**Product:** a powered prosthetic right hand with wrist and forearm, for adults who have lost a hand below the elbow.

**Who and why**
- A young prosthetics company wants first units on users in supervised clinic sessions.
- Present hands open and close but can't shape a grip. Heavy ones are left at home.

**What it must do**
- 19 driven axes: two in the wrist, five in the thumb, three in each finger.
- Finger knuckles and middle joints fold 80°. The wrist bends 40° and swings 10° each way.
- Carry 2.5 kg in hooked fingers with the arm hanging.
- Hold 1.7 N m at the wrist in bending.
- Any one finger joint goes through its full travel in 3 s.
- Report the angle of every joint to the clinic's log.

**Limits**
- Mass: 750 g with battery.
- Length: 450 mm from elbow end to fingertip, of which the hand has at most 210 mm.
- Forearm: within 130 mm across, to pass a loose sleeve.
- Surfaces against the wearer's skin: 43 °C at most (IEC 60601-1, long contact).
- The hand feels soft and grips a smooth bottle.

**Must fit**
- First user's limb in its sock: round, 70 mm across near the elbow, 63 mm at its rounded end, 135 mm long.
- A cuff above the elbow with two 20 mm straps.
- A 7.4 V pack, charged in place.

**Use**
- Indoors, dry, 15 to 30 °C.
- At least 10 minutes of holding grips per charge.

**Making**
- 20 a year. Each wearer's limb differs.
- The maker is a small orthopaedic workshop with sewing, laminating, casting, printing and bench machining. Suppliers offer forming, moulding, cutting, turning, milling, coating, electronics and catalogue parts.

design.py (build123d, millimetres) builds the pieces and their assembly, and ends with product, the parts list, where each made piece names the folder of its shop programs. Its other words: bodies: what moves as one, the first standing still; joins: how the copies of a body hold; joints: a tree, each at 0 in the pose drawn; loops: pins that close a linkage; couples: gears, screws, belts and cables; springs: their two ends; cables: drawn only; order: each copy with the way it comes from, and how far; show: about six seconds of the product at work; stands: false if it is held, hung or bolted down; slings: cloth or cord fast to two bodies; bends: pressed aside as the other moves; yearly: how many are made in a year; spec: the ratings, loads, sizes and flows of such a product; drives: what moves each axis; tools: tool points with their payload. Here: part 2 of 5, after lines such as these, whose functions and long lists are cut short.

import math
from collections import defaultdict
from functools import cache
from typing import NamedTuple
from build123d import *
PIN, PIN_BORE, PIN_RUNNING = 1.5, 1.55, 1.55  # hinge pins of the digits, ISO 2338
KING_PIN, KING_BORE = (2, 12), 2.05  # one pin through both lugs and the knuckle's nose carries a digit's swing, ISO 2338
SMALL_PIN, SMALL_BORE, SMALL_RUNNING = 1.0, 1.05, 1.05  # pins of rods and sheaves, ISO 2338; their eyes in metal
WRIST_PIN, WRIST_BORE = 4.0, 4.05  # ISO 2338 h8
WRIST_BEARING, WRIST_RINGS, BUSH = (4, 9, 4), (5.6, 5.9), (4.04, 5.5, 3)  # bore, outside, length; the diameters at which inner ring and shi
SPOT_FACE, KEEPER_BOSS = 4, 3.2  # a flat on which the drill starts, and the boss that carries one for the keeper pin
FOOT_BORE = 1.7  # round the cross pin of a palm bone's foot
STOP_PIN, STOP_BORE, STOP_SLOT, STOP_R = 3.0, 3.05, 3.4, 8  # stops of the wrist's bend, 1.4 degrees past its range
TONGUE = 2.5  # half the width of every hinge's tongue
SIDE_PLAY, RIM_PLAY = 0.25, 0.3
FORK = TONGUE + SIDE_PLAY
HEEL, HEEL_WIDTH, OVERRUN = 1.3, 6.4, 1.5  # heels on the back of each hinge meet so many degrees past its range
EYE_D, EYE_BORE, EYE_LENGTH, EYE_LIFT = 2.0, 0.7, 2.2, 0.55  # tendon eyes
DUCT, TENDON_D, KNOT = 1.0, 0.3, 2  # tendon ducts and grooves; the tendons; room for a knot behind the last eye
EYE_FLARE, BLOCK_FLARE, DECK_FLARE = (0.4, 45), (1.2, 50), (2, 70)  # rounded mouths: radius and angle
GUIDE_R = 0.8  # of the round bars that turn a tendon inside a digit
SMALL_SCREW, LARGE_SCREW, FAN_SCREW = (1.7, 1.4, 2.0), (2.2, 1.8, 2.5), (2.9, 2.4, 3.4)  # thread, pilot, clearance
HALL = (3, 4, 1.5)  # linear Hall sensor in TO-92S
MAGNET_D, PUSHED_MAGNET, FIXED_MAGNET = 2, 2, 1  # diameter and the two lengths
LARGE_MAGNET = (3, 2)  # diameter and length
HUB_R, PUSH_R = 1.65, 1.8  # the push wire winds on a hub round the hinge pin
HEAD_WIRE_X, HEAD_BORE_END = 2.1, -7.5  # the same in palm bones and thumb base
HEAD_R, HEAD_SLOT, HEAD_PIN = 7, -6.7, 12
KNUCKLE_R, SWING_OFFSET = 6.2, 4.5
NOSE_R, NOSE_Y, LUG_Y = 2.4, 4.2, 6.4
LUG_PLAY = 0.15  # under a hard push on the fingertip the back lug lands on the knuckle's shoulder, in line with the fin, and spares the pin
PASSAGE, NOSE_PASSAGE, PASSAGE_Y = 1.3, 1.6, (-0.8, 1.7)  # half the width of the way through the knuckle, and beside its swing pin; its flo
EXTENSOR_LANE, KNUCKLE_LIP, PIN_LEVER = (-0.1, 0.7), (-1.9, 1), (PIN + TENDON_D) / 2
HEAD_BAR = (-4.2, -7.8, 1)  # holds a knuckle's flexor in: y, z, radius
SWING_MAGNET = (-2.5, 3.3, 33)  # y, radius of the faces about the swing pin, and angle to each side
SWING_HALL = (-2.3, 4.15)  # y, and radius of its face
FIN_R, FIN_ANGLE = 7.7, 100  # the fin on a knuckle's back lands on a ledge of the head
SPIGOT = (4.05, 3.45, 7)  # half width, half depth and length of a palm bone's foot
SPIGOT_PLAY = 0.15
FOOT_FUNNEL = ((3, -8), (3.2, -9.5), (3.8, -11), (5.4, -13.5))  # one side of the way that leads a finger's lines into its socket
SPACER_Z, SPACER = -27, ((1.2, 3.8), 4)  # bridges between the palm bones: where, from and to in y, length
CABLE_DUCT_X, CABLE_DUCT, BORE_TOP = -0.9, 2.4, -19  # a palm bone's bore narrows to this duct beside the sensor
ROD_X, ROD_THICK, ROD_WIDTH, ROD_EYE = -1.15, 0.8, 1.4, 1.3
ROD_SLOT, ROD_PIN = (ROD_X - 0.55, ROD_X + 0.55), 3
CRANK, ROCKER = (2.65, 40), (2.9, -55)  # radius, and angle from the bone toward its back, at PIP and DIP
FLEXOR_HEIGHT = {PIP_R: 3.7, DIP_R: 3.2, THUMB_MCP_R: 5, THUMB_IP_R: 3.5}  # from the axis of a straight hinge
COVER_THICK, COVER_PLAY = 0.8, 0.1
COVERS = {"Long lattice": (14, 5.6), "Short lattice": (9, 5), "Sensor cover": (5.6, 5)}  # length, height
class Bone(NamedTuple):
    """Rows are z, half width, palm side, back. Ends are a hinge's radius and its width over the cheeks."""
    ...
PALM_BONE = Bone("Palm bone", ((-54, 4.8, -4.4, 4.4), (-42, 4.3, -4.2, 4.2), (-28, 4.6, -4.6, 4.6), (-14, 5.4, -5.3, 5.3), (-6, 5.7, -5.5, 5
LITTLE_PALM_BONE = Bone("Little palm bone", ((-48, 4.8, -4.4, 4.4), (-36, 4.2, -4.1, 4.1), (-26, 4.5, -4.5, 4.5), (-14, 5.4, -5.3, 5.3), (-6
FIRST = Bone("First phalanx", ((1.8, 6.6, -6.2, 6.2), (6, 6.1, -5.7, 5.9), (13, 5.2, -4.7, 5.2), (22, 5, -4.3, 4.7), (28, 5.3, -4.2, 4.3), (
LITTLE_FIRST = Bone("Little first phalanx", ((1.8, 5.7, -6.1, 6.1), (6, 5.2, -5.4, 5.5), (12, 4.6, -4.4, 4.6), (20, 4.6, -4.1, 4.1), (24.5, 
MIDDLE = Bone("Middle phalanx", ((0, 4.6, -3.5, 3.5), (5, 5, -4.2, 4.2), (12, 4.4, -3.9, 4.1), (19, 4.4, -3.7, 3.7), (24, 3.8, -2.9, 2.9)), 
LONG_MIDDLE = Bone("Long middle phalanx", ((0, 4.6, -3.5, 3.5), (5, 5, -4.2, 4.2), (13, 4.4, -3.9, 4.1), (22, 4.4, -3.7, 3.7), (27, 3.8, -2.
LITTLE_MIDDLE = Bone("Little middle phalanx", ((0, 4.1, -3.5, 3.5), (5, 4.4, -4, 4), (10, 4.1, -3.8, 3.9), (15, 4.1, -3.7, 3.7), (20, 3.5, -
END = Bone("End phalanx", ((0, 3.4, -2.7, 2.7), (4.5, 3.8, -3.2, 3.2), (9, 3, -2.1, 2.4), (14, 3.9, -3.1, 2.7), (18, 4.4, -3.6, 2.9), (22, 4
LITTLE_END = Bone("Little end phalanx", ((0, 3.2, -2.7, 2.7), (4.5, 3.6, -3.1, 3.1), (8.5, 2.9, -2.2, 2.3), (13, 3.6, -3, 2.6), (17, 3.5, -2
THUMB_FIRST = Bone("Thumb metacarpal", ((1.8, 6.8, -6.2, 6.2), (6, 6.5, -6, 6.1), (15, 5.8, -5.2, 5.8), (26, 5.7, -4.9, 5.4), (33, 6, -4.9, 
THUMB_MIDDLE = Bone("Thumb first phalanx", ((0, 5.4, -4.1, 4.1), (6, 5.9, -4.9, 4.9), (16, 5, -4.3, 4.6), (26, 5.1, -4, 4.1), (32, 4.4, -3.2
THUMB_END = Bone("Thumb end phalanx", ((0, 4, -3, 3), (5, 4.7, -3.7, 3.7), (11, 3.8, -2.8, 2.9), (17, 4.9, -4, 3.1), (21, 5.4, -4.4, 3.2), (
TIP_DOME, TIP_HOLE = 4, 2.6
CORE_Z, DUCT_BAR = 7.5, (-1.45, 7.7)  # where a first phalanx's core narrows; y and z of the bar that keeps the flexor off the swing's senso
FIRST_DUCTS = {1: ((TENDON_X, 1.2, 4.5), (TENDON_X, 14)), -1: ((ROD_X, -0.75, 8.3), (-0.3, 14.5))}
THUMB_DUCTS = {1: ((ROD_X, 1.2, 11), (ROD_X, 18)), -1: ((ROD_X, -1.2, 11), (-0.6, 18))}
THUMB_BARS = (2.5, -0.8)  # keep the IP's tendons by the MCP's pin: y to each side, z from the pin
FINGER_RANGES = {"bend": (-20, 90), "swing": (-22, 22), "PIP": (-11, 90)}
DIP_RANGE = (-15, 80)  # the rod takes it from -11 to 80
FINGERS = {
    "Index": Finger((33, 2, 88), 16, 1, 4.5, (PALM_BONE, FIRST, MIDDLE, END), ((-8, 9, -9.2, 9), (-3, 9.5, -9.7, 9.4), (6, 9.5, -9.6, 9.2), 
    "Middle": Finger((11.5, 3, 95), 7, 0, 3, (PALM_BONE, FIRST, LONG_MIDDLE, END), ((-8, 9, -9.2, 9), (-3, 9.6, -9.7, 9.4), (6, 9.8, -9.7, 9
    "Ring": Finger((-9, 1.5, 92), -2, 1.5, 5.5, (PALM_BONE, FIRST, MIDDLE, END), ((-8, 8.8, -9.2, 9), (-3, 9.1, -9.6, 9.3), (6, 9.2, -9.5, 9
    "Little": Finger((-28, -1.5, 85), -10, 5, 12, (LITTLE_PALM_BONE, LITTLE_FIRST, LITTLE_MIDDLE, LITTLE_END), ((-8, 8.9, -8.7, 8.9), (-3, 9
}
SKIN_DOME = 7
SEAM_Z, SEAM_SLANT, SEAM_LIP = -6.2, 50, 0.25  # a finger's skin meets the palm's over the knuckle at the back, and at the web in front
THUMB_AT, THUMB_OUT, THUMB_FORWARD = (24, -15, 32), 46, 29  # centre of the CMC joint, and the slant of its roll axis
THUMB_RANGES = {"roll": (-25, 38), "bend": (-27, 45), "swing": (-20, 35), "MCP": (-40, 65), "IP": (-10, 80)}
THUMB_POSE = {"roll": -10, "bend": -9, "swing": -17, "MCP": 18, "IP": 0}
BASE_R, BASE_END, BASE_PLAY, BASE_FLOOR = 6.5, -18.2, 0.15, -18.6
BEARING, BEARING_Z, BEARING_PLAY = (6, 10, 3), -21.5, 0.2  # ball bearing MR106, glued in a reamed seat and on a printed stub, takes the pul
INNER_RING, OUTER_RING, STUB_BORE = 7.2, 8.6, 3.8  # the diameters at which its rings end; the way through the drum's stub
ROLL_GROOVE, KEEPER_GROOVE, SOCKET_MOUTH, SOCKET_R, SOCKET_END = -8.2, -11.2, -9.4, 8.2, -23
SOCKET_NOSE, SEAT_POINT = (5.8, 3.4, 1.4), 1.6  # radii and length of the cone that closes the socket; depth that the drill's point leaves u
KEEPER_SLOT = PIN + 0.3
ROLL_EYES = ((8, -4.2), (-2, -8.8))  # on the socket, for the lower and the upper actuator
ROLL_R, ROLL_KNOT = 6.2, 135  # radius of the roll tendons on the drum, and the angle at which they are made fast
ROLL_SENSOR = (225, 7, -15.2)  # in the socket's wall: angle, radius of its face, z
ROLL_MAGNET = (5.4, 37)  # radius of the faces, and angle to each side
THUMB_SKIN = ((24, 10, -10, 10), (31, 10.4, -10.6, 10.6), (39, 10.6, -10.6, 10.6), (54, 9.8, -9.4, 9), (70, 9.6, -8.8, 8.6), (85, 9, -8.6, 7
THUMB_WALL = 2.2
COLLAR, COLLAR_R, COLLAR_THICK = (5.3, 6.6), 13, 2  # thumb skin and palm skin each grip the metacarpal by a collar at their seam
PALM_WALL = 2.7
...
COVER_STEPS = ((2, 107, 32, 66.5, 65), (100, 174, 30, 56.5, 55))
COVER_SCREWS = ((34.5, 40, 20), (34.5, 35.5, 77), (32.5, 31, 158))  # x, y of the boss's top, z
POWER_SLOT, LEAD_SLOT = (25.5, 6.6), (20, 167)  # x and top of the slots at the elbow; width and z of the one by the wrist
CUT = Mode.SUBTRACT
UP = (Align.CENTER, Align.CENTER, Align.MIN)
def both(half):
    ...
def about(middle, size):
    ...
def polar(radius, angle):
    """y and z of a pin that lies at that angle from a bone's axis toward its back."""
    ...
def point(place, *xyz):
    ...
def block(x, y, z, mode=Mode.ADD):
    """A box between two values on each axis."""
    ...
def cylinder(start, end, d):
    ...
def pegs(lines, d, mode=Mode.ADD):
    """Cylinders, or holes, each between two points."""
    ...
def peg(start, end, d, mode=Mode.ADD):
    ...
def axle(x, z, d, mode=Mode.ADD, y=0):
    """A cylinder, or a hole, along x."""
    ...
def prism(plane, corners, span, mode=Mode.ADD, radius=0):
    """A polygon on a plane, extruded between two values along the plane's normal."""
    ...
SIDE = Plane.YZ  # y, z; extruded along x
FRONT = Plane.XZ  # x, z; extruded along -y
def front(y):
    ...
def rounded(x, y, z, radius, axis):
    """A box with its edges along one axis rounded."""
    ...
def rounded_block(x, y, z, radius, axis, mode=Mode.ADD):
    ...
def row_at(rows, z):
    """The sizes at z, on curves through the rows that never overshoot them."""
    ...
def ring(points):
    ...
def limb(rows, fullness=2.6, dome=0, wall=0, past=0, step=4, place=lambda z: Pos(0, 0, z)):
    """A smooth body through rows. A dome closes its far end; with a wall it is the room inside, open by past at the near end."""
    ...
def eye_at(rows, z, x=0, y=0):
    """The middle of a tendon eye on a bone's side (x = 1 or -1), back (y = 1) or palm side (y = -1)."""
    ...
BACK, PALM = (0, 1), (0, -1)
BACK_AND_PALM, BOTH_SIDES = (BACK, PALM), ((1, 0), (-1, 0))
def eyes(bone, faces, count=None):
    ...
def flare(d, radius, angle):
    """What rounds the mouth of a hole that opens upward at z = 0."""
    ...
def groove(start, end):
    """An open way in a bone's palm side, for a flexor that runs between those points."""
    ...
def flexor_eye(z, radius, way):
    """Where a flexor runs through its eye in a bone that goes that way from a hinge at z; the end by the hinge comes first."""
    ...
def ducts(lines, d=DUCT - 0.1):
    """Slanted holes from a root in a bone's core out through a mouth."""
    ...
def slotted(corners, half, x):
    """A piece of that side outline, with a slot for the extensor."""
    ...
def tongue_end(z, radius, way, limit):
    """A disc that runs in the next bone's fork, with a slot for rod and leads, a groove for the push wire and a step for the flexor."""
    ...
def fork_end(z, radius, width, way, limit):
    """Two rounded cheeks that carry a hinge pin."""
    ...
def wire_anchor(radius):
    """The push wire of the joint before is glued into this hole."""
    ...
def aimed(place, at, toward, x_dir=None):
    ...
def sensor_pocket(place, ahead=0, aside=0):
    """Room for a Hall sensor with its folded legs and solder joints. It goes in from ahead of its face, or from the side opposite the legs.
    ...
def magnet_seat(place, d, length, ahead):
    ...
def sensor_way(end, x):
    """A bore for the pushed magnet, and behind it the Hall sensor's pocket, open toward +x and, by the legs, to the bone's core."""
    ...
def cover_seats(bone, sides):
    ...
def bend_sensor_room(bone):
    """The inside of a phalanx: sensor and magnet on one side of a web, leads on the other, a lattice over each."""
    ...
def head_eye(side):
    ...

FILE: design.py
def knuckle_head(bone, limit):
    """The forked ball that carries a knuckle, with the stop and the sensor of its bend, and eyes for the swing's tendons."""
    with Locations(Rot(0, 90, 0)):
        Sphere(HEAD_R)
    block(both(FORK), both(9), (HEAD_SLOT, 9), CUT)
    face, root = FIN_ANGLE - limit + OVERRUN, HEAD_SLOT - 0.7
    ledge = slotted([polar(KNUCKLE_R - 1, face), polar(FIN_R, face), (5.5, root), (3.2, root)], HEEL_WIDTH / 2, 0)
    add(ledge - cylinder((-FORK, 0, 0), (FORK, 0, 0), 2 * (KNUCKLE_R + RIM_PLAY)))
    pegs([head_eye(1), head_eye(-1)], EYE_D)
    ducts([head_eye(1), head_eye(-1)], EYE_BORE)
    axle(both(9), 0, PIN_BORE, CUT)
    sensor_way(HEAD_BORE_END, HEAD_WIRE_X)
    block((0.8, HEAD_WIRE_X + 0.4), (-0.1, 1.1), (HEAD_BORE_END - 1, HEAD_SLOT + 0.5), CUT)
    cover_seats(bone, (1,))


# ================================================================ bones
def palm_ducts(bone):
    """Where each knuckle tendon leaves a palm bone's bore, and where it reaches the outside."""
    foot = bone.rows[0][0]
    return {face: (Vector(1.4 * face[0], 0.9 * face[1], foot + 4), eye_at(bone.rows, foot + 13, *face)) for face in BACK_AND_PALM + BOTH_SIDES}


def round_bar(x, y, z, radius, *angles):
    """Points of a tendon on a bar that lies along x, at angles from the bone's axis toward its back."""
    return [Vector(x, y, z) + (0, *polar(radius + TENDON_D / 2 + 0.03, angle)) for angle in angles]


def palm_bone(bone):
    foot = bone.rows[0][0]
    with BuildPart() as part:
        add(limb(bone.rows, step=6))
        rounded_block(both(5.3), both(4.9), (foot, foot + 1.5), 2, Axis.Z)
        rounded_block(both(SPIGOT[0]), both(SPIGOT[1]), (foot - SPIGOT[2], foot), 1.2, Axis.Z)
        chamfer(part.faces().sort_by(Axis.Z)[0].edges(), 0.3)
        knuckle_head(bone, FINGER_RANGES["bend"][0])
        rounded_block(both(3), both(1.7), (foot - SPIGOT[2] - 1, foot + 6), 1, Axis.Z, CUT)
        peg((0, 0, foot + 5), (0, 0, BORE_TOP), 4.6, CUT)
        peg((CABLE_DUCT_X, 0, BORE_TOP - 1), (CABLE_DUCT_X, 0, HEAD_SLOT + 1), CABLE_DUCT, CUT)
        ducts(palm_ducts(bone).values(), DUCT)
        peg((0, -5, foot - SPIGOT[2] / 2), (0, 5, foot - SPIGOT[2] / 2), FOOT_BORE, CUT)
        y, z, radius = HEAD_BAR
        groove(eye_at(bone.rows, bone.eyes[0] + 4, *PALM), round_bar(0, *HEAD_BAR, 90)[0] + (0, 0, 1.5))
        axle(both(DUCT), z, 2 * radius, y=y)
        eyes(bone, (BACK, *BOTH_SIDES))
        eyes(bone, [PALM], 1)
    return part.part


@cache
def make_palm_bone():
    return palm_bone(PALM_BONE)


@cache
def make_little_palm_bone():
    return palm_bone(LITTLE_PALM_BONE)


SWING_MAGNETS = [Pos(0, SWING_MAGNET[0], SWING_OFFSET) * Rot(0, angle, 0) * Pos(0, 0, SWING_MAGNET[1] - FIXED_MAGNET) for angle in both(SWING_MAGNET[2])]


def swing_hall(swing):
    """In the first bone, midway between the magnets at the middle of the swing's range."""
    y, radius = SWING_HALL
    return aimed(Rot(0, -sum(swing) / 2, 0), (0, y, radius + HALL[2]), (0, 0, -1), (0, 1, 0))


@cache
def make_knuckle():
    """A cross piece: its extensor runs on the rim, leads and push wire on its hubs, and the other tendons on its pin."""
    with BuildPart() as part:
        axle(both(TONGUE), 0, 2 * KNUCKLE_R)
        with Locations(Rot(0, 90, 0)):
            Torus(KNUCKLE_R + 0.5, 0.7, mode=CUT)
        for y, play in (((NOSE_Y, 9), LUG_PLAY), ((-9, -NOSE_Y), SIDE_PLAY)):
            block(both(9), y, (SWING_OFFSET - NOSE_R - play, 9), CUT)
        peg((0, -NOSE_Y, SWING_OFFSET), (0, NOSE_Y, SWING_OFFSET), 2 * NOSE_R)
        add(slotted([polar(KNUCKLE_R - 1, FIN_ANGLE), polar(FIN_R, FIN_ANGLE), polar(FIN_R, FIN_ANGLE - 11), (KNUCKLE_R - 0.4, 1.6), (KNUCKLE_R - 1, 1.6)], TONGUE, 0))
        outer, inner = (point(SWING_MAGNETS[1], x, 0, FIXED_MAGNET) for x in (1.4, -1.3))
        nose = [(TONGUE - 0.3, SWING_OFFSET), (outer.X, outer.Z), (inner.X, inner.Z)]
        prism(FRONT, [*nose, *((-x, z) for x, z in nose[::-1])], front((-NOSE_Y, -0.8)))
        pegs([((x, 0, 0), (2 * x, 0, 0)) for x in both(TONGUE)], 2 * HEAD_R - 0.6, CUT)  # clear of the head's cheeks
        for place in SWING_MAGNETS:
            magnet_seat(place, MAGNET_D, FIXED_MAGNET, 0.5)
        axle(both(PASSAGE), 0, 6, CUT)
        prism(SIDE, [(3.1, -7), (2.8, -0.8), (0, 0), (-2.6, 1), (-7, 1), (-7, -7)], both(PASSAGE), CUT)
        (y, z), (floor, roof) = KNUCKLE_LIP, PASSAGE_Y
        axle(both(PASSAGE), z, 2 * GUIDE_R, y=y)
        prism(SIDE, [(y + GUIDE_R, z), (floor, 3.2), (y - GUIDE_R, 3.2), (y - GUIDE_R, z)], both(PASSAGE))
        side = [(PASSAGE, 2), (NOSE_PASSAGE, 3.2), (NOSE_PASSAGE, SWING_OFFSET), (4, SWING_OFFSET + 1), (4, 9)]
        prism(FRONT, [*side, *((-x, z) for x, z in side[::-1])], front((floor, roof)), CUT)
        add(split(cylinder((-PASSAGE, 0, 0), (EXTENSOR_LANE[0], 0, 0), 2 * HUB_R), Plane.ZX, Keep.TOP, Mode.PRIVATE))
        axle((EXTENSOR_LANE[1], PASSAGE), 0, 2 * HUB_R)
        axle(both(9), 0, PIN_RUNNING, CUT)
        peg((0, -9, SWING_OFFSET), (0, 9, SWING_OFFSET), KING_BORE, CUT)
    return part.part


def tendon_ducts(bone):
    """The ducts by which a pair of tendons comes from a phalanx's core to its back and to the groove in its palm side."""
    ends = THUMB_DUCTS if bone.near else FIRST_DUCTS
    return {y: (Vector(root), Vector(x, eye_at(bone.rows, z, *BACK).Y - 0.2 if y > 0 else -FLEXOR_HEIGHT[bone.far[0]], z)) for y, (root, (x, z)) in ends.items()}


def tendon_ways(bone):
    ways = tendon_ducts(bone)
    ducts(ways.values())
    mouth, eye = ways[-1][1], flexor_eye(bone.length, bone.far[0], -1)[1]
    groove(mouth - (eye - mouth).normalized() * 1.5, eye)


def first_phalanx(bone, ranges, crank):
    swing, limit = ranges["swing"], ranges["PIP" if crank else "MCP"][0]
    with BuildPart() as part:
        add(limb(bone.rows))
        for angle in (swing[0], sum(swing) / 2, swing[1]):  # room for the head as the bone swings
            with Locations(Rot(0, -angle, 0) * Pos(0, 0, -SWING_OFFSET) * Rot(0, 90, 0)):
                Sphere(HEAD_R + RIM_PLAY, mode=CUT)
        for y in (1, -1):  # lugs of the swing pin
            peg((0, y * (NOSE_Y + SIDE_PLAY), 0), (0, y * LUG_Y, 0), 2 * NOSE_R)
            block(both(NOSE_R - 0.2), (y * (NOSE_Y + SIDE_PLAY), y * LUG_Y), (0, 3.2))
        peg((0, -NOSE_Y - SIDE_PLAY, 0), (0, NOSE_Y + SIDE_PLAY, 0), 8, CUT)
        peg((0, -9, 0), (0, 9, 0), KING_BORE, CUT)
        sensor_pocket(swing_hall(swing), 2.2)
        block((ROD_SLOT[0], 0.8), (-1.1, 1.7), (2, CORE_Z), CUT)
        tongue_end(bone.length, bone.far[0], -1, limit)
        block(ROD_SLOT, both(1.8), (CORE_Z - 1, bone.length - 3), CUT)
        bend_sensor_room(bone)
        tendon_ways(bone)
        axle(ROD_SLOT, DUCT_BAR[1], 2 * GUIDE_R, y=DUCT_BAR[0])
        if crank:
            y, z = polar(*CRANK)
            axle((-FORK, ROD_PIN - TONGUE + 0.2), bone.length + z, SMALL_BORE, CUT, y)
        else:
            for y in both(THUMB_BARS[0]):
                axle(ROD_SLOT, bone.length + THUMB_BARS[1], 2 * GUIDE_R, y=y)
        eyes(bone, [BACK])
        eyes(bone, (PALM, *BOTH_SIDES), 1)
    return part.part


@cache
def make_first_phalanx():
    return first_phalanx(FIRST, FINGER_RANGES, crank=True)


@cache
def make_little_first_phalanx():
    return first_phalanx(LITTLE_FIRST, FINGER_RANGES, crank=True)


@cache
def make_thumb_metacarpal():
    return first_phalanx(THUMB_FIRST, THUMB_RANGES, crank=False)


def middle_phalanx(bone, rod):
    near, far = (FINGER_RANGES["PIP"], DIP_RANGE) if rod else (THUMB_RANGES["MCP"], THUMB_RANGES["IP"])
    past_eye = flexor_eye(0, bone.near[0], 1)[1]
    with BuildPart() as part:
        add(limb(bone.rows, 3))
        fork_end(0, *bone.near, 1, near[0])
        fork_end(bone.length, *bone.far, -1, far[0])
        wire_anchor(bone.near[0] + RIM_PLAY)
        bend_sensor_room(bone)
        if rod:
            block(ROD_SLOT, (-2.9, 2.8), (3, bone.length - 2), CUT)
            y, z = polar(*CRANK)
            axle((-9, 0), z, SMALL_PIN + 0.2, CUT, y)  # the rod's pin goes in here
            groove(past_eye, flexor_eye(bone.length, bone.far[0], -1)[1])
        else:
            groove(past_eye, past_eye + (0, 0, KNOT))
            block(ROD_SLOT, both(1.8), (3, bone.cover_z), CUT)
            tendon_ways(bone)
        eyes(bone, [BACK])
    return part.part


@cache
def make_middle_phalanx():
    return middle_phalanx(MIDDLE, rod=True)


@cache
def make_long_middle_phalanx():
    return middle_phalanx(LONG_MIDDLE, rod=True)


@cache
def make_little_middle_phalanx():
    return middle_phalanx(LITTLE_MIDDLE, rod=True)


@cache
def make_thumb_first_phalanx():
    return middle_phalanx(THUMB_MIDDLE, rod=False)


def end_phalanx(bone, rocker):
    with BuildPart() as part:
        add(limb(bone.rows, 2.3, TIP_DOME, step=2.2))
        tongue_end(0, bone.near[0], 1, (DIP_RANGE if rocker else THUMB_RANGES["IP"])[0])
        wire_anchor(bone.near[0])
        if rocker:
            y, z = polar(*ROCKER)
            axle((-FORK, ROD_PIN - TONGUE + 0.2), z, SMALL_BORE, CUT, y)
        axle(both(9), bone.length - TIP_DOME - 0.3, TIP_HOLE, CUT, -0.4)
        past_eye = flexor_eye(0, bone.near[0], 1)[1]
        groove(past_eye, past_eye + (0, 0, KNOT))
        eyes(bone, [BACK])
    return part.part


@cache
def make_end_phalanx():
    return end_phalanx(END, rocker=True)


@cache
def make_little_end_phalanx():
    return end_phalanx(LITTLE_END, rocker=True)


@cache
def make_thumb_end_phalanx():
    return end_phalanx(THUMB_END, rocker=False)


THUMB_BASE = Bone("Thumb base", (), "Sensor cover", -14.6, 4.2)
BASE_DUCTS = {(0, 1): ((-0.6, 0.8, -12.5), (0, 5.2, HEAD_SLOT)), (0, -1): ((-0.6, -0.8, -12.5), (0, -5.2, HEAD_SLOT)), (1, 0): ((-0.8, -0.9, -13), (6.1, -2.9, -5.4)), (-1, 0): ((-1.4, 0, -12.5), (-6.7, 0.7, -4.6))}


def on_drum(radius, angle):
    return Vector(radius, 0, ROLL_GROOVE).rotate(Axis.Z, angle)


def round_drum(angle, radius, way):
    """A frame at the height of the roll's sensor that looks outward (way 1) or inward, with x along the drum."""
    return aimed(Rot(0, 0, angle), (radius, 0, ROLL_SENSOR[2]), (way, 0, 0), (0, 0, 1))


ROLL_TRAVEL = [limit - THUMB_POSE["roll"] for limit in THUMB_RANGES["roll"]]
ROLL_HALL = round_drum(ROLL_SENSOR[0], ROLL_SENSOR[1] + HALL[2], -1)
ROLL_MAGNETS = [round_drum(ROLL_SENSOR[0] - sum(ROLL_TRAVEL) / 2 + angle, ROLL_MAGNET[0] - LARGE_MAGNET[1], 1) for angle in both(ROLL_MAGNET[1])]

@cache
def make_thumb_base():
    """A drum that rolls in the carpal block, on a ball bearing at its end, and carries the thumb's knuckle."""
    with BuildPart() as part:
        peg((0, 0, BASE_END), (0, 0, -1), 2 * BASE_R)
        chamfer(part.faces().sort_by(Axis.Z)[0].edges(), 0.4)
        peg((0, 0, BEARING_Z + BEARING[2]), (0, 0, BASE_END), INNER_RING - 0.1)
        peg((0, 0, BEARING_Z), (0, 0, BASE_END), BEARING[0] - BEARING_PLAY)
        chamfer(part.faces().sort_by(Axis.Z)[0].edges(), 0.3)
        with Locations((0, 0, ROLL_GROOVE)):
            Torus(BASE_R + 0.15, 0.6, mode=CUT)
        # The keeper pin's groove spans the roll's range only, and its ends are the stops
        low, high = 1 - ROLL_TRAVEL[1], -1 - ROLL_TRAVEL[0]
        with BuildSketch(Plane.XZ.rotated((0, 0, low)), mode=Mode.PRIVATE) as groove:
            with Locations((BASE_R, KEEPER_GROOVE)):
                Circle(KEEPER_SLOT / 2)
        revolve(groove.sketch, Axis.Z, high - low, mode=CUT)
        for angle, run_out in ((low, -5), (high, 5)):
            with Locations(Rot(0, 0, angle)):
                peg((BASE_R, 0, KEEPER_GROOVE), (BASE_R, run_out, KEEPER_GROOVE), KEEPER_SLOT, CUT)
        knuckle_head(THUMB_BASE, THUMB_RANGES["bend"][0])
        peg((CABLE_DUCT_X, 0, BASE_END), (CABLE_DUCT_X, 0, HEAD_SLOT + 1), CABLE_DUCT, CUT)
        peg((0, 0, BEARING_Z), (0, 0, BASE_END + 0.5), STUB_BORE, CUT)
        ducts(BASE_DUCTS.values())
        for place in ROLL_MAGNETS:
            magnet_seat(place, *LARGE_MAGNET, 2)
        peg(on_drum(BASE_R - 2.3, ROLL_KNOT), on_drum(BASE_R, ROLL_KNOT), 1.4, CUT)  # the knot that joins the roll tendons is potted in here
    return part.part


def rod_ends(bone):
    """x, y and z of the rod's two pins, from the PIP axis."""
    (y0, z0), (y1, z1) = polar(*CRANK), polar(*ROCKER)
    return Vector(ROD_X, y0, z0), Vector(ROD_X, y1, bone.length + z1)


def rod_length(bone):
    near, far = rod_ends(bone)
    return (far - near).length


def rod(bone):
    length = rod_length(bone)
    with BuildPart() as part:
        with BuildSketch():
            with Locations((length / 2, 0)):
                Rectangle(length, ROD_WIDTH)
            with Locations((0, 0), (length, 0)):
                Circle(ROD_EYE)
                Circle(SMALL_RUNNING / 2, mode=CUT)
        extrude(amount=ROD_THICK)
    return part.part


@cache
def make_rod():
    return rod(MIDDLE)


@cache
def make_long_rod():
    return rod(LONG_MIDDLE)


@cache
def make_little_rod():
    return rod(LITTLE_MIDDLE)


def cover(name, bays):
    length, height = COVERS[name]
    pitch, strut = (length - 1.6) / (bays + 1), 0.7
    with BuildPart() as part:
        with BuildSketch():
            RectangleRounded(length, height, 1)
            for k in range(bays):
                x, way = (k - (bays - 1) / 2) * pitch, (-1) ** k
                base, rise = pitch - strut * 0.75, height / 2 - strut - 0.1
                Polygon((x - way * base, -way * rise), (x + way * base, -way * rise), (x, way * (rise - 0.3)), align=None, mode=CUT)
        extrude(amount=COVER_THICK)
    return part.part


@cache
def make_long_lattice():
    return cover("Long lattice", 4)


@cache
def make_short_lattice():
    return cover("Short lattice", 4)


@cache
def make_sensor_cover():
    return cover("Sensor cover", 0)


# ================================================================ where the digits lie, from the wrist centre
def knuckle_place(finger):
    return Pos(finger.knuckle) * Rot(0, finger.fan, 0) * Rot(finger.lean, 0, 0)


def first_place(finger):
    return knuckle_place(finger) * Pos(0, 0, SWING_OFFSET) * Rot(0, finger.swing, 0)


def foot_place(finger):
    return knuckle_place(finger) * Pos(0, 0, finger.bones[0].rows[0][0])


SPACERS = {"Index spacer": ("Index", "Middle"), "Middle spacer": ("Middle", "Ring"), "Ring spacer": ("Ring", "Little")}


def spacer(name):
    """A bridge between two palm bones, saddled on their sides behind the swing's tendons."""
    fingers = [FINGERS[f] for f in SPACERS[name]]
    start, end = (point(knuckle_place(f), 0, 0, SPACER_Z) for f in fingers)
    along = (start - end).normalized()
    with BuildPart() as part:
        with Locations(aimed(Location(), end, along.cross(Vector(0, 1, 0)), along)):
            block((2.4, (start - end).length - 2.4), SPACER[0], both(SPACER[1] / 2))
        for finger in fingers:
            add(knuckle_place(finger) * limb(finger.bones[0].rows, wall=-0.05, step=6), mode=CUT)
    return part.part


@cache
def make_index_spacer():
    return spacer("Index spacer")


@cache
def make_middle_spacer():
    return spacer("Middle spacer")


@cache
def make_ring_spacer():
    return spacer("Ring spacer")


THUMB_SOCKET = Pos(THUMB_AT) * Rot(0, THUMB_OUT, 0) * Rot(THUMB_FORWARD, 0, 0) * Rot(0, 0, -90)
THUMB_KNUCKLE = THUMB_SOCKET * Rot(THUMB_POSE["bend"], 0, 0)
THUMB_BONE = THUMB_KNUCKLE * Pos(0, 0, SWING_OFFSET) * Rot(0, THUMB_POSE["swing"], 0)
KEEPER = ((BASE_R, 5.2, KEEPER_GROOVE), (BASE_R, -7.5, KEEPER_GROOVE))  # the bores of the keeper pin and of a foot's cross pin, each from its mouth
FOOT_PIN = ((0, 5, -SPIGOT[2] / 2), (0, -5.8, -SPIGOT[2] / 2))


# ================================================================ skins
FINGER_SEAM = Plane(Pos(0, 0, SEAM_Z) * Rot(-SEAM_SLANT, 0, 0))


def finger_body(finger, wall=0, past=0):
    return limb(finger.skin, 2.2, SKIN_DOME, wall, past, step=5)


def finger_flesh(finger):
    return split(finger_body(finger), FINGER_SEAM, Keep.TOP, Mode.PRIVATE)


def finger_room(finger):
    return finger_body(finger, finger.wall, 1)


def finger_root(finger):
    """The short sleeve of the palm skin that comes up to the seam."""
    return split(finger_body(finger, -SEAM_LIP, 0.5), FINGER_SEAM, Keep.BOTTOM, Mode.PRIVATE)


def thumb_station(z):
    """Sections follow the metacarpal, and turn gently with the bent MCP joint."""
    turn = min(max((z - THUMB_FIRST.length) / 20 + 0.5, 0), 1)
    return Pos(0, 0, THUMB_FIRST.length) * Rot(THUMB_POSE["MCP"] * turn * turn * (3 - 2 * turn), 0, 0) * Pos(0, 0, z - THUMB_FIRST.length)


def thumb_flesh(wall=0):
    return limb(THUMB_SKIN, 2.2, SKIN_DOME + 1, wall, 1 if wall else 0, step=5, place=thumb_station)


def collar(way):
    span = sorted((THUMB_SKIN[0][0], THUMB_SKIN[0][0] + way * COLLAR_THICK))
    return cylinder((0, 0, span[0]), (0, 0, span[1]), 2 * COLLAR_R) - rounded(both(COLLAR[0]), both(COLLAR[1]), span, 3, Axis.Z)


def thumb_room():
    return thumb_flesh(THUMB_WALL) - collar(1)


def finger_skin(finger):
    with BuildPart() as part:
        add(finger_flesh(finger))
        add(finger_room(finger), mode=CUT)
    return part.part


@cache
def make_index_skin():
    return finger_skin(FINGERS["Index"])


@cache
def make_middle_skin():
    return finger_skin(FINGERS["Middle"])


@cache
def make_ring_skin():
    return finger_skin(FINGERS["Ring"])


@cache
def make_little_skin():
    return finger_skin(FINGERS["Little"])


@cache
def make_thumb_skin():
    with BuildPart() as part:
        add(thumb_flesh())
        add(thumb_room(), mode=CUT)
    return part.part


def refined(points, closed):
    """Twice as many points, on the smooth curve that the control points stand for."""
    padded = [points[-1], *points, *points[:2]] if closed else [points[0] * 2 - points[1], *points, points[-1] * 2 - points[-2]]
    fine = []
    for k in range(len(points)):
        a, b, c = padded[k : k + 3]
        fine.append((a + b * 4 + c) / 6)
        if k + 3 < len(padded):
            fine.append((a + (b + c) * 23 + padded[k + 3]) / 48)
    return fine


@cache
def palm_flesh(wall=0):
    """The palm as a solid; with a wall, the room inside it, open at the cuff."""
    rings = [refined([Vector(p) for p in row], True) for row in PALM_NET]
    rings = list(zip(*(refined(column, False) for column in zip(*rings))))
    if wall:
        inner = []
        for i, row in enumerate(rings[:-1]):
            below, above = rings[max(i - 1, 0)], rings[i + 1]
            inner.append([p - (row[(k + 1) % len(row)] - row[k - 1]).cross(above[k] - below[k]).normalized() * wall for k, p in enumerate(row)])
        rings = [[Vector(p.X, p.Y, rings[0][0].Z - 1) for p in inner[0]], *inner[1:], [p - (0, 0, wall) for p in rings[-1]]]
    return Solid.make_loft([ring(row) for row in rings])


def palm_outside():
    return palm_flesh() + [first_place(finger) * finger_root(finger) for finger in FINGERS.values()]


def palm_room():
    return palm_flesh(PALM_WALL) - THUMB_BONE * collar(-1)


def palm_openings():
    """What the five digit skins take out of the palm skin, where they lap into it."""
    return [*(first_place(f) * shape for f in FINGERS.values() for shape in (finger_room(f), finger_flesh(f))), THUMB_BONE * thumb_flesh()]


@cache
def cuff_cuts():
    with BuildPart() as part:
        for side in (1, -1):
            with BuildSketch(FRONT):
                with BuildLine():
                    edge = Spline(*((side * x, z) for x, z in CUFF))
                    Polyline(edge @ 1, (side * CUFF[-1][0], CUFF[0][1]), edge @ 0)
                make_face()
            extrude(amount=16, both=True)
    return part.part


@cache
def make_palm_skin():
    with BuildPart() as part:
        add(palm_outside())
        add(palm_room(), mode=CUT)
        for opening in palm_openings():
            add(opening, mode=CUT)
        add(cuff_cuts(), mode=CUT)
    return part.part


# ================================================================ carpal block and wrist, from the wrist centre
def roll_eye(k):
    """The two ends of the eye that leads a roll tendon onto the thumb's drum."""
    return [Vector(*ROLL_EYES[k], z) for z in (SOCKET_MOUTH - 1.2, ROLL_GROOVE - 0.4)]


def spot_faced(mouth, end):
    peg(mouth, end, PIN_BORE, CUT)
    peg(mouth, Vector(mouth) + (0, 5, 0), SPOT_FACE, CUT)


def lid_outline(play=0):
    with BuildSketch(FRONT.offset(LID_THICK - CARPAL_Y[1]), mode=Mode.PRIVATE) as outline:
        Polygon(*LID, align=None)
        fillet(outline.vertices(), 2)
        offset(amount=play)
    return outline.sketch


def turned(radius, angle):
    return radius * math.cos(math.radians(angle)), radius * math.sin(math.radians(angle))


WRIST_SWING_HALL = aimed(Location(), (WRIST_SWING_SENSOR[0], CROSS[1] - WRIST_SWING_SENSOR[2] - HALL[2], 0), (0, 1, 0), (-1, 0, 0))
WRIST_SWING_MAGNETS = [aimed(Location(), (x, NECK_Y[0] + FIXED_MAGNET, z), (0, -1, 0)) for x, z in (turned(WRIST_SWING_SENSOR[0], a) for a in both(WRIST_SWING_SENSOR[1]))]
WRIST_BEND_HALL = aimed(Location(), (-CHEEK_X - WRIST_BEND_SENSOR[2] - HALL[2], WRIST_BEND_SENSOR[0], 0), (1, 0, 0), (0, 1, 0))
WRIST_BEND_MAGNETS = [aimed(Location(), (WRIST_BEND_SUNK + WRIST_MAGNET[1] - DISC_FACE, *turned(WRIST_BEND_SENSOR[0], a)), (-1, 0, 0)) for a in both(WRIST_BEND_SENSOR[1])]
ROLL_THERMOSTAT = aimed(Location(), (ROLL_THERMOSTAT_X, CARPAL_Y[0] + ROLL_GAP, sum(ROLL_Z) / 2), (1, 0, 0), (0, 0, -1))
ROLL_FLOOR_PLACE = aimed(Location(), (ROLL_FLOOR_AT[0], CARPAL_Y[0] + ROLL_FLOOR[2], ROLL_FLOOR_AT[1]), (0, -1, 0), (1, 0, 0))
ROLL_LEAD_WAY = ((-22.8, -8.2, sum(ROLL_Z) / 2), (-18, -2, sum(ROLL_Z) / 2))
ROLL_HALL_LEAD = [point(ROLL_HALL, -1, 0, -0.5), Vector(-6.4, -5.2, SOCKET_END - 1)]


@cache
def make_carpal_block():
    with BuildPart() as part:
        prism(FRONT, CARPAL, front(CARPAL_Y))
        rounded_block((-24.2, 25.2), (CARPAL_Y[0] - 4, CARPAL_Y[1] + 0.2), (0, 40), 6, Axis.Z, Mode.INTERSECT)
        heel = [*SWING_STOP, (SWING_STOP[1][0], 15)]
        prism(FRONT, [*heel, *((-x, z) for x, z in heel[::-1])], both(NECK_Y[1]))
        for y in (NECK_Y, (-NECK_Y[1], -NECK_Y[0])):  # the neck straddles the cross shaft
            prism(FRONT, [*NECK, *((-x, z) for x, z in NECK[::-1])], front(y), radius=1.5)
        y, z = NECK_Y[0], NECK[0][1]  # the tendons pass these bevels when the wrist is bent
        prism(SIDE, [(-y, z + NECK_BEVEL), (-y - NECK_BEVEL - 1, z - 1), (y + NECK_BEVEL + 1, z - 1), (y, z + NECK_BEVEL)], both(16), CUT)
        feet = [foot_place(finger) for finger in FINGERS.values()]
        with Locations(*feet):
            block(both(5.5), both(5), (-9, 0))
        prism(FRONT, CARPAL_ROOM, front(ROOM_Y), CUT)
        block(LID_WINDOW[0], (0, 12), LID_WINDOW[1], CUT)
        # socket of the thumb's base
        with Locations(THUMB_SOCKET):
            peg((0, 0, SOCKET_END), (0, 0, SOCKET_MOUTH), 2 * SOCKET_R)
            with Locations(Pos(0, 0, SOCKET_END) * Rot(180, 0, 0)):
                Cone(*SOCKET_NOSE, align=UP)
            peg(KEEPER[0], (BASE_R, 0, KEEPER_GROOVE), KEEPER_BOSS)
            pegs([roll_eye(0), roll_eye(1)], 2.8)
            pegs([roll_eye(0), roll_eye(1)], DUCT, CUT)
        with Locations(Rot(0, -WRIST_RANGES["swing"][1], 0)):  # room for disc and cheek under the socket
            x, z = CROSS[0] - RIM_PLAY, DISC_TOP + RIM_PLAY
            block((x, 40), both(20), (0, z), CUT)
            with Locations(Pos(CHEEK_X - RIM_PLAY, 0, 0) * Rot(0, 90, 0)):
                Cone(z, z + CHEEK_BEVEL, CHEEK_BEVEL, align=UP, mode=CUT)
        # under the roll actuators: a hole and a slot for their guard's pegs, a way for their leads, a seat for their floor, and a window for their thermostat
        with BuildSketch(FRONT.offset(-CARPAL_Y[0])):
            with Locations(ROLL_PEGS[0]):
                Circle(ROLL_PEG_HOLE / 2)
            with Locations(ROLL_PEGS[1]):
                SlotOverall(ROLL_PEG_SLOT, ROLL_PEG_HOLE, rotation=90)
        extrude(amount=-ROLL_PEG_DEPTH, mode=CUT)
        peg(*ROLL_LEAD_WAY, 2.2, CUT)
        with Locations(ROLL_FLOOR_PLACE):
            Box(ROLL_FLOOR[0] + 2 * ROLL_PLAY, ROLL_FLOOR[1] + 2 * ROLL_PLAY, 2 * ROLL_FLOOR[2], align=UP, mode=CUT)
        with Locations(ROLL_THERMOSTAT):
            block(both(THERMOSTAT[0] / 2 + 0.05), (-ROLL_GAP - 0.5, THERMOSTAT[1] + 0.3), both(THERMOSTAT[2] / 2 + 0.05), CUT)
        add(roll_guard_outline(0.15), mode=CUT)
        sensor_pocket(THUMB_SOCKET * ROLL_HALL, 1)
        with Locations(THUMB_SOCKET):
            peg((0, 0, BASE_FLOOR), (0, 0, 0), 2 * (BASE_R + BASE_PLAY), CUT)
            with Locations((0, 0, SOCKET_MOUTH - 0.4)):
                Cone(BASE_R + BASE_PLAY - 0.1, BASE_R + BASE_PLAY + 0.35, 0.45, align=UP, mode=CUT)
            peg((0, 0, BEARING_Z), (0, 0, BASE_END), BEARING[1], CUT)
            peg((0, 0, BEARING_Z - 0.3), (0, 0, BEARING_Z), OUTER_RING + 0.1, CUT)
            with Locations(Pos(0, 0, BEARING_Z - 0.3) * Rot(180, 0, 0)):
                Cone(OUTER_RING / 2 + 0.05, STUB_BORE / 2 - 0.2, SEAT_POINT, align=UP, mode=CUT)
            peg((0, 0, SOCKET_END - 3), (0, 0, BEARING_Z), STUB_BORE - 0.2, CUT)
            add(Pos(0, 0, SOCKET_END - SOCKET_NOSE[2]) * Rot(180, 0, 0) * flare(STUB_BORE - 0.2, *BLOCK_FLARE), mode=CUT)
            ducts([ROLL_HALL_LEAD])
            spot_faced(*KEEPER)
        # sockets of the palm bones
        with Locations(*feet):
            block(both(SPIGOT[0] + SPIGOT_PLAY), both(SPIGOT[1] + SPIGOT_PLAY), (-SPIGOT[2] - 0.2, 0), CUT)
            block(both(5.6), both(5.1), (0, 3), CUT)
            block(both(3), both(1.7), (-15.5, -1), CUT)
            prism(FRONT, [*FOOT_FUNNEL, *((-x, z) for x, z in FOOT_FUNNEL[::-1])], both(1.7), CUT)
            spot_faced(*FOOT_PIN)
        # lid, tendon eyes, pins and sensor magnets
        extrude(lid_outline(0.15), -2 * LID_THICK, mode=CUT)
        pegs([((x, CARPAL_Y[1] - 5, z), (x, 12, z)) for x, z in LID_SCREWS], SMALL_SCREW[1], CUT)
        x, y, z = SWING_TIE
        ties = [((side * x, y - 1.3, z), (side * x, y + 1.3, z)) for side in (1, -1)]
        pegs(ties, 2.8)
        pegs(ties, DUCT, CUT)
        peg((0, -12, 0), (0, 12, 0), BUSH[1], CUT)
        for place in WRIST_SWING_MAGNETS:
            magnet_seat(place, MAGNET_D, FIXED_MAGNET, 0)
        peg(WRIST_SWING_MAGNETS[0].position, point(WRIST_SWING_MAGNETS[0], 0, 0, -4), 1.4, CUT)  # shows in the neck's back
    return part.part


@cache
def make_carpal_lid():
    with BuildPart() as part:
        extrude(lid_outline(), -LID_THICK)
        for x, z in LID_SCREWS:
            peg((x, 0, z), (x, 12, z), SMALL_SCREW[2], CUT)
    return part.part


ROLL_HALF = ROLL_CLIP[0] / 2 + ROLL_PLAY
ROLL_TOP = ROLL_Y - ROLL_CLIP[1] / 2 - ROLL_PLAY


def roll_guard_outline(play=0):
    x, z = (ROLL_ANCHOR_X - play, ROLL_GUARD_X + play), (ROLL_Z[0] - ROLL_HALF - 1 - play, ROLL_Z[1] + ROLL_HALF + 1 + play)
    return rounded(x, (ROLL_TOP - COVER_THICK - play, CARPAL_Y[0]), z, 0.8, Axis.Y)


@cache
def make_roll_guard():
    """Heat-proof comb and channels of the roll actuators: it anchors them, guides their clips and keeps them off the skin."""
    floor = CARPAL_Y[0]
    with BuildPart() as part:
        add(roll_guard_outline())
        with Locations(*((0, 0, z) for z in ROLL_Z)):
            block((ROLL_ANCHOR_X + COMB, ROLL_GUARD_X), (ROLL_TOP, floor), both(ROLL_HALF), CUT)
            with Locations(*((0, 0, t) for t in both(COIL_APART))):
                block((ROLL_ANCHOR_X, ROLL_ANCHOR_X + COMB), (ROLL_Y - COMB_SLOT / 2, floor), both(COMB_SLOT / 2), CUT)
        pegs([((x, floor, z), (x, floor + 1.4, z)) for x, z in ROLL_PEGS], 1.5)
    return part.part


@cache
def make_roll_floor():
    with BuildPart() as part:
        Box(*ROLL_FLOOR, align=UP)
    return part.part


def throat():
    """The waisted way through the cross shaft, with rounded lips."""
    with BuildPart(mode=Mode.PRIVATE) as way:
        for plane, side, mode in ((SIDE, THROAT_SIDE, Mode.ADD), (FRONT, THROAT_FRONT, Mode.INTERSECT)):
            with BuildSketch(plane) as outline:
                Polygon(*side, *((-u, z) for u, z in side[::-1]), align=None)
                fillet(outline.vertices().filter_by_position(Axis.Y, -1, 1), THROAT_LIP)
            extrude(amount=10, both=True, mode=mode)
    return way.part


def groove_run_out(side):
    """Rounds the two corners where a disc's groove meets its flat."""
    floor = DISC_GROOVE_R - WRIST_TENDON_D / 2
    with BuildSketch(SIDE.offset(side * DISC_X), mode=Mode.PRIVATE) as kept:
        Circle(floor)
        with Locations((0, DISC_TOP)):
            Rectangle(2 * floor, floor, align=(Align.CENTER, Align.MIN), mode=CUT)
        fillet(kept.vertices().group_by(Axis.Y)[-1], DISC_RUN_OUT)
    low = (DISC_TOP - DISC_RUN_OUT) * floor / (floor - DISC_RUN_OUT)
    corners = Solid.make_box(WRIST_DUCT, 2 * CHEEK_R, CHEEK_R, Plane((side * DISC_X - WRIST_DUCT / 2, -CHEEK_R, low - 0.5)))
    add(corners - extrude(kept.sketch, WRIST_DUCT, both=True, mode=Mode.PRIVATE), mode=CUT)


@cache
def make_cross_shaft():
    """A hollow cross: the digits' lines pass through its middle, and the bend tendons wind on its discs."""
    with BuildPart() as part:
        rounded_block(*(both(s) for s in CROSS), 2, Axis.X)
        for side in (1, -1):
            axle((side * CROSS[0], side * DISC_FACE), 0, 2 * CHEEK_R)
            with Locations(Pos(side * DISC_X, 0, 0) * Rot(0, 90, 0)):
                Torus(DISC_GROOVE_R + 0.6, 0.95, mode=CUT)
            peg(*((side * DISC_X, 0, z) for z in (DISC_KNOT_Z, CHEEK_R)), DUCT, CUT)
            add(Pos(side * DISC_X, 0, DISC_TOP) * flare(DUCT, *BLOCK_FLARE), mode=CUT)
            groove_run_out(side)
            axle((side * (DISC_X - WRIST_KNOT / 2), side * CHEEK_X), DISC_KNOT_Z, WRIST_KNOT, CUT)  # the tendon's knot lies in here
            shoulder = DISC_FACE - WRIST_BEARING[2]
            axle((side * shoulder, side * CHEEK_X), 0, WRIST_BEARING[1], CUT)
            axle((side * (shoulder - SEAT_RELIEF[1]), side * shoulder), 0, SEAT_RELIEF[0], CUT)
            peg((0, side * (NECK_Y[1] - SWING_PIN), 0), (0, side * NECK_Y[0], 0), WRIST_BORE, CUT)
            peg((side * LEAD_WAY[0], 0, -9), (side * LEAD_WAY[0], 0, 9), LEAD_WAY[1], CUT)
            low, high = (angle + 90 * (1 - side) for angle in WRIST_RANGES["bend"])
            with BuildSketch(SIDE.offset(side * CROSS[0])):  # the stop pin runs in this slot
                SlotArc(Edge.make_circle(STOP_R, start_angle=low, end_angle=high), STOP_SLOT)
            extrude(amount=CHEEK_X - CROSS[0], dir=(side, 0, 0), mode=CUT)
        block(both(CHEEK_X), both(CHEEK_R), (DISC_TOP, CHEEK_R + 1), CUT)
        add(throat(), mode=CUT)
        sensor_pocket(WRIST_SWING_HALL, 1)
        peg((LEAD_WAY[0], 0, 0), (LEAD_WAY[0], CROSS[1] - 2, 0), 1.2, CUT)
        for place in WRIST_BEND_MAGNETS:
            magnet_seat(place, *WRIST_MAGNET, 1)
    return part.part


# ================================================================ forearm
def shell_size(z, out=0):
    """Half width and half depth of the shell's outside, or of a face that far out from it."""
    return tuple(s + out for s in row_at(SHELL, z))


def oval_radius(angle, a, b, fullness=2):
    """Of a section of the forearm, at that angle from its back."""
    c, s = turned(1, angle)
    return (abs(s / a) ** fullness + abs(c / b) ** fullness) ** (-1 / fullness)


def back_ribs(way, size_at):
    """The halves of the short ribs on the back that run that way from the cone's joint."""
    (width, height, length), z = SIDE_RIB, SHELL[1][0]
    root, middle, tip = (oval_radius(BACK_RIB_ANGLE, *size_at(z + way * along)) for along in (0, length / 2, length))
    outline = [(root - 0.5, z), (root + height, z), (middle + height, z + way * length / 2), (tip - 0.5, z + way * length)]
    for angle in both(BACK_RIB_ANGLE):
        prism(SIDE.rotated((0, 0, angle)), outline, both(width / 2))


def shell_cone(stations, ruled=True):
    """A body of elliptical sections: z, and how far out from the shell's face."""
    return Solid.make_loft([Wire([Edge.make_ellipse(*shell_size(z, out), Plane.XY.offset(z))]) for z, out in stations], ruled)


SEAM = [(side * (shell_size(z)[0] + LUG_OUT), z) for z in SEAM_LUGS for side in (1, -1)]

COVER_SPOTS = [(side * x, y, z) for x, y, z in COVER_SCREWS for side in (1, -1)]


def shell_half(way):
    """The features that both halves share; way is -1 for the palm side and 1 for the back."""
    low, high = SHELL[0][0], SHELL[1][0]
    add(shell_cone([(low, 0), (high, 0)]))
    add([shell_cone([(z - 1.8, -0.3), (z - 1.1, 1.1), (z, 1.6), (z + 1.1, 1.1), (z + 1.8, -0.3)], ruled=False) for z in HOOPS])
    prism(SIDE, [(0, VENT_Z + 5), (way * (shell_size(VENT_Z + 5)[1] + RIB_HEIGHT), VENT_Z + 5), (way * (SHELL[1][2] + RIB_HEIGHT), high), (0, high)], both(RIB_WIDTH / 2))
    prism(FRONT, [(s * shell_size(z, 1.2)[0], z) for s, z in ((1, low), (1, high), (-1, high), (-1, low))], both(1.2))  # flanges of the seams
    add([rounded((x - math.copysign(6, x), x + math.copysign(2.1, x)), both(LUG_LENGTH), about(z, 4.6), 2, Axis.Y) for x, z in SEAM])
    pegs([((x, way * LUG_LENGTH, z), (x, way * 12, z)) for x, z in SEAM], 3.8, CUT)
    pegs([((x, -9, z), (x, 9, z)) for x, z in SEAM], 1.8, CUT)
    block(both(60), (0, -way * 60), (0, 180), CUT)


def thermostat_place(angle):
    """On a pad inside the shell, with y toward the coils."""
    radius = oval_radius(angle, *shell_size(THERMOSTAT_Z, -SHELL_WALL))
    taper = math.degrees(math.atan2(SHELL[0][2] - SHELL[1][2], SHELL[1][0] - SHELL[0][0]))
    return Rot(0, 0, angle) * Pos(0, radius - 0.3, THERMOSTAT_Z) * Rot(taper, 0, 0) * Rot(0, 0, 180)


THERMOSTAT_PLACES = {way: [thermostat_place(90 * (1 - way) + angle) for angle in both(THERMOSTAT_ANGLE)] for way in (1, -1)}


def hollow_shell(way):
    add(shell_cone([(SHELL[0][0] - 1, -SHELL_WALL), (SHELL[1][0] + 1, -SHELL_WALL)]), mode=CUT)
    with Locations(*THERMOSTAT_PLACES[way]):
        block(both(THERMOSTAT[0] / 2), (-0.7, 0), both(THERMOSTAT[2] / 2))
    with Locations(*(Rot(0, 0, side * (k + 1) * VENT_PITCH) * Pos(0, way * SHELL[0][2], VENT_Z) for side in (1, -1) for k in range(VENTS))):
        Box(VENT[0], 8, VENT[1], mode=CUT)


@cache
def make_palm_shell():
    with BuildPart() as part:
        shell_half(-1)
        hollow_shell(-1)
    return part.part


def side_panel(x, z, thick, length, top):
    """Stands in the cover's side, with a rim that reaches back to its inside and a web at each end."""
    side, inside, (web, high, toe) = math.copysign(1, x), COVER_STEPS[0][2] - COVER_WALL, PANEL_WEB
    panel = rounded((x, side * inside), (20, top), about(z, length), 1.5, Axis.X)
    if abs(x) - thick > inside:
        panel -= rounded((x - side * thick, side * inside), (20, top - web), about(z, length - 2 * web), 0.5, Axis.X)
    add(panel)
    for end in about(z, length - web):
        prism(Plane.XY, [(side * a, b) for a, b in ((inside, 20), (inside, high), (toe, high - inside + toe), (toe, 20))], about(end, web))


@cache
def make_back_shell():
    with BuildPart() as part:
        shell_half(1)
        y, z = BATTERY_AT
        with Locations((0, 0, z + 8), (0, 0, z + BATTERY[2] - 8)):  # the battery's cradle
            block(both(BATTERY[0] / 2 + 1.4), (30, y + CRADLE_CHEEK), both(1))
        block(both(BATTERY[0] / 2 + 1.4), (30, y + BATTERY[1] + 1), (z - CRADLE_PLAY - SHELF, z - CRADLE_PLAY))
        block(both(RIB_WIDTH / 2 + 0.2), (30, CRADLE_TOP), CRADLE_SPINE)
        block(about(POWER_REST_X, RIB_WIDTH), (30, POWER_AT[1]), (z + BATTERY[2], z + BATTERY[2] + 2.5))  # stops the pack, and the power board rests on it
        rounded_block(both(BATTERY[0] / 2 + CRADLE_PLAY), (y, y + BATTERY[1]), (z - CRADLE_PLAY, z + BATTERY[2] + CRADLE_PLAY), 4, Axis.Z, CUT)
        back_ribs(-1, shell_size)
        x, y, z = SWITCH_AT
        side_panel(x, z, *SWITCH_PANEL)
        block((x, x + SWITCH_PANEL[0]), about(y, SWITCH_HOLE[0]), about(z, SWITCH_HOLE[1]), CUT)
        x, y, z = JACK_AT
        side_panel(x, z, *JACK_PANEL)
        axle((x - JACK_PANEL[0], x), z, JACK_THREAD + 0.3, CUT, y)
        bosses = [*((x, CONTROL_AT[0], CONTROL_AT[1] + z) for x, z in CONTROL_SPOTS), *((POWER_AT[0] - x, POWER_AT[1], POWER_AT[2] + z) for x, z in POWER_HOLES), *COVER_SPOTS]
        pegs([((x, 18, z), (x, y, z)) for x, y, z in bosses], 4.2)
        pegs([((x, y - 5.2, z), (x, y, z)) for x, y, z in bosses], SMALL_SCREW[1], CUT)
        hollow_shell(1)
        with Locations(*((x, 0, 0) for x in both(POWER_SLOT[0]))):
            block(both(4.5), (25, 50), (0, POWER_SLOT[1]), CUT)
        block(both(LEAD_SLOT[0] / 2), (30, 50), about(LEAD_SLOT[1], 3), CUT)
    return part.part


@cache
def make_battery_cover():
    """A stepped hood over battery and control board, fitted to the back of the shell."""

    def hood(step, wall):
        low, high, half, first, last = step
        with BuildPart(mode=Mode.PRIVATE) as solid:
            prism(SIDE, [(5, low + wall), (first - wall, low + wall), (last - wall, high - wall), (5, high - wall)], both(half - wall))
            fillet([e for e in solid.edges() if e.center().Y > 10], 4 - wall)
        return solid.part

    with BuildPart() as part:
        for step in COVER_STEPS:
            add(hood(step, 0))
        add([rounded((x - math.copysign(5.4, x), x + math.copysign(2.2, x)), (y, y + 1.5), about(z, 4.6), 2, Axis.Y) for x, y, z in COVER_SPOTS])
        pegs([((x, y, z), (x, y + 2, z)) for x, y, z in COVER_SPOTS], SMALL_SCREW[2], CUT)
        for step in COVER_STEPS:
            add(hood(step, COVER_WALL), mode=CUT)
        inside = COVER_STEPS[0][2] - COVER_WALL
        for (x, _, z), (_, length, top) in ((SWITCH_AT, SWITCH_PANEL), (JACK_AT, JACK_PANEL)):
            span = about(z, length + 2 * PANEL_PLAY)
            block((x, math.copysign(inside - 0.7, x)), (0, top + PANEL_PLAY), span, CUT)
            block((x, 0), (0, PANEL_WEB[1] + PANEL_PLAY), span, CUT)
        add(shell_cone([(0, 0.25), (SHELL[1][0] + 5, 0.25)]), mode=CUT)
        for z in HOOPS:
            add(shell_cone([(z - 2.1, 1.9), (z + 2.1, 1.9)]), mode=CUT)
        block(both(RIB_WIDTH / 2 + 0.3), (0, SHELL[1][2] + RIB_HEIGHT + 0.5), (170, 180), CUT)
        with Locations((0, EXHAUST_Y, COVER_STEPS[0][0])), GridLocations(EXHAUST_PITCH, 0, EXHAUSTS, 1):
            Box(*EXHAUST, 4, mode=CUT)
        x, z = -BUZZER_AT[0], CONTROL_AT[1] + BUZZER_AT[1]
        pegs([((x + across, 50, z), (x + across, 60, z)) for across in BUZZER_HOLES[0]], BUZZER_HOLES[1], CUT)
    return part.part


def station(angle):
    """A frame on the cone of the actuators: x round it, y outward, z up the slope."""
    return Rot(0, 0, angle) * Pos(0, LINER_R + STAND_OFF, 0) * Rot(LINER_TAPER, 0, 0)


def liner_radius(z):
    return LINER_R - z * math.tan(math.radians(LINER_TAPER))


def wrist_station(angle):
    """The same frame for the thick coils, at that angle from the middle of their pair toward its +x."""
    return Rot(0, 0, WRIST_ANGLE - angle) * Pos(0, LINER_R + WRIST_STAND_OFF, 0) * Rot(WRIST_SLOPE, 0, 0)


# pairs from the little finger's side to the thumb's: first the palm side's row, then the back's
ROW_ANGLES = [(k - (PAIRS - 1) / 2) * PAIR_PITCH for k in range(PAIRS)]
PALM_ANGLES, BACK_ANGLES = [180 + a for k, a in enumerate(ROW_ANGLES) if k not in WRIST_PLACES], ROW_ANGLES[::-1]
PAIR_ANGLES = PALM_ANGLES + BACK_ANGLES
WRIST_ANGLE, WRIST_TWIN_OUT = 180 + ROW_ANGLES[WRIST_PLACES[1]], len(WRIST_PLACES) * PAIR_PITCH / 4
FLEXOR, EXTENSOR = WRIST_SIDES = (-1, 1)  # in that pair's frame
WRIST_RAIL_SPOTS = {side: wrist_station(side * WRIST_SHEAVE_OUT) * Pos(0, 0, WRIST_SHEAVE_Z) for side in (0, *WRIST_SIDES)}
SHEAVE_SPOTS = ((0, IDLER_Z), (SHEAVE_X, SHEAVE_Z), (-SHEAVE_X, SHEAVE_Z))
SHEAVE_PIN, BRIDGE = (-2.2, 2.8), 1.8  # from and to, across the rail: it stands proud of the bridge, so that pliers draw it
DECK_POSTS = [(DECK_POST_R * x, DECK_POST_R * y) for x, y in BOTH_SIDES + BACK_AND_PALM]
DRIVE_PLACES = [station(angle) * Pos(0, DRIVE_LIFT, DRIVE_BOARD_Z) * Plane((0, 0, 0), (0, 0, 1), (0, 1, 0)).location for angle in (-90, 90)]


def row_of(profile, middle, arc=PAIRS * PAIR_PITCH + 2, mode=Mode.ADD):
    """A profile of radius and z, revolved over one row of actuators or another arc."""
    with BuildSketch(Plane.XZ.rotated((0, 0, middle - arc / 2)), mode=Mode.PRIVATE) as section:
        Polygon(*profile, align=None)
    revolve(section.sketch, Axis.Z, arc, mode=mode)


@cache
def rail_section():
    """One pair's part of the rail: a pad and a bridge with a pocket for each of three sheaves, and a slot for the lines."""
    half, gap, pocket = 5, SHEAVE_THICK + SHEAVE_PLAY, SHEAVE_D + 2 * SHEAVE_KEEPER
    with BuildPart() as part:
        block(both(half), (-STAND_OFF - 0.7, BRIDGE), RAIL_Z)
        block(both(half - 0.8), both(LINE_SLOT / 2), (RAIL_Z[0] - 1, RAIL_Z[1] + 1), CUT)
        for x, z in SHEAVE_SPOTS:
            peg((x, -gap / 2, z), (x, gap / 2, z), pocket, CUT)
            block(about(x, pocket), both(gap / 2), (z, RAIL_Z[1] + 1 if x else RAIL_Z[0] - 1), CUT)
        for x, z in SHEAVE_SPOTS:
            peg((x, SHEAVE_PIN[0] - 0.3, z), (x, 3, z), SMALL_BORE, CUT)
    return part.part


def wrist_anchor(side):
    return wrist_station(side * WRIST_TWIN_OUT) * Pos(0, 0, WRIST_ANCHOR_Z)


def wrist_block_place(side, z=0):
    """A block of the wrist's bend runs half a sheave outside its coil's line."""
    return Rot(0, 0, WRIST_ANGLE - side * (WRIST_TWIN_OUT + math.degrees(WRIST_FALL / WRIST_BLOCK_R))) * Pos(0, WRIST_BLOCK_R, z)


def turning_place(side):
    """The middle of the sheave over that block; x points the way that its tendon leaves, and y along its pin."""
    start = wrist_block_place(side, TURNING_Z).position
    x, y, _ = FLEXOR_EYELET if side == FLEXOR else EXTENSOR_EYE
    return Pos(start) * Rot(0, 0, math.degrees(math.atan2(y - start.Y, x - start.X))) * Pos(TURNING_R, 0, 0)
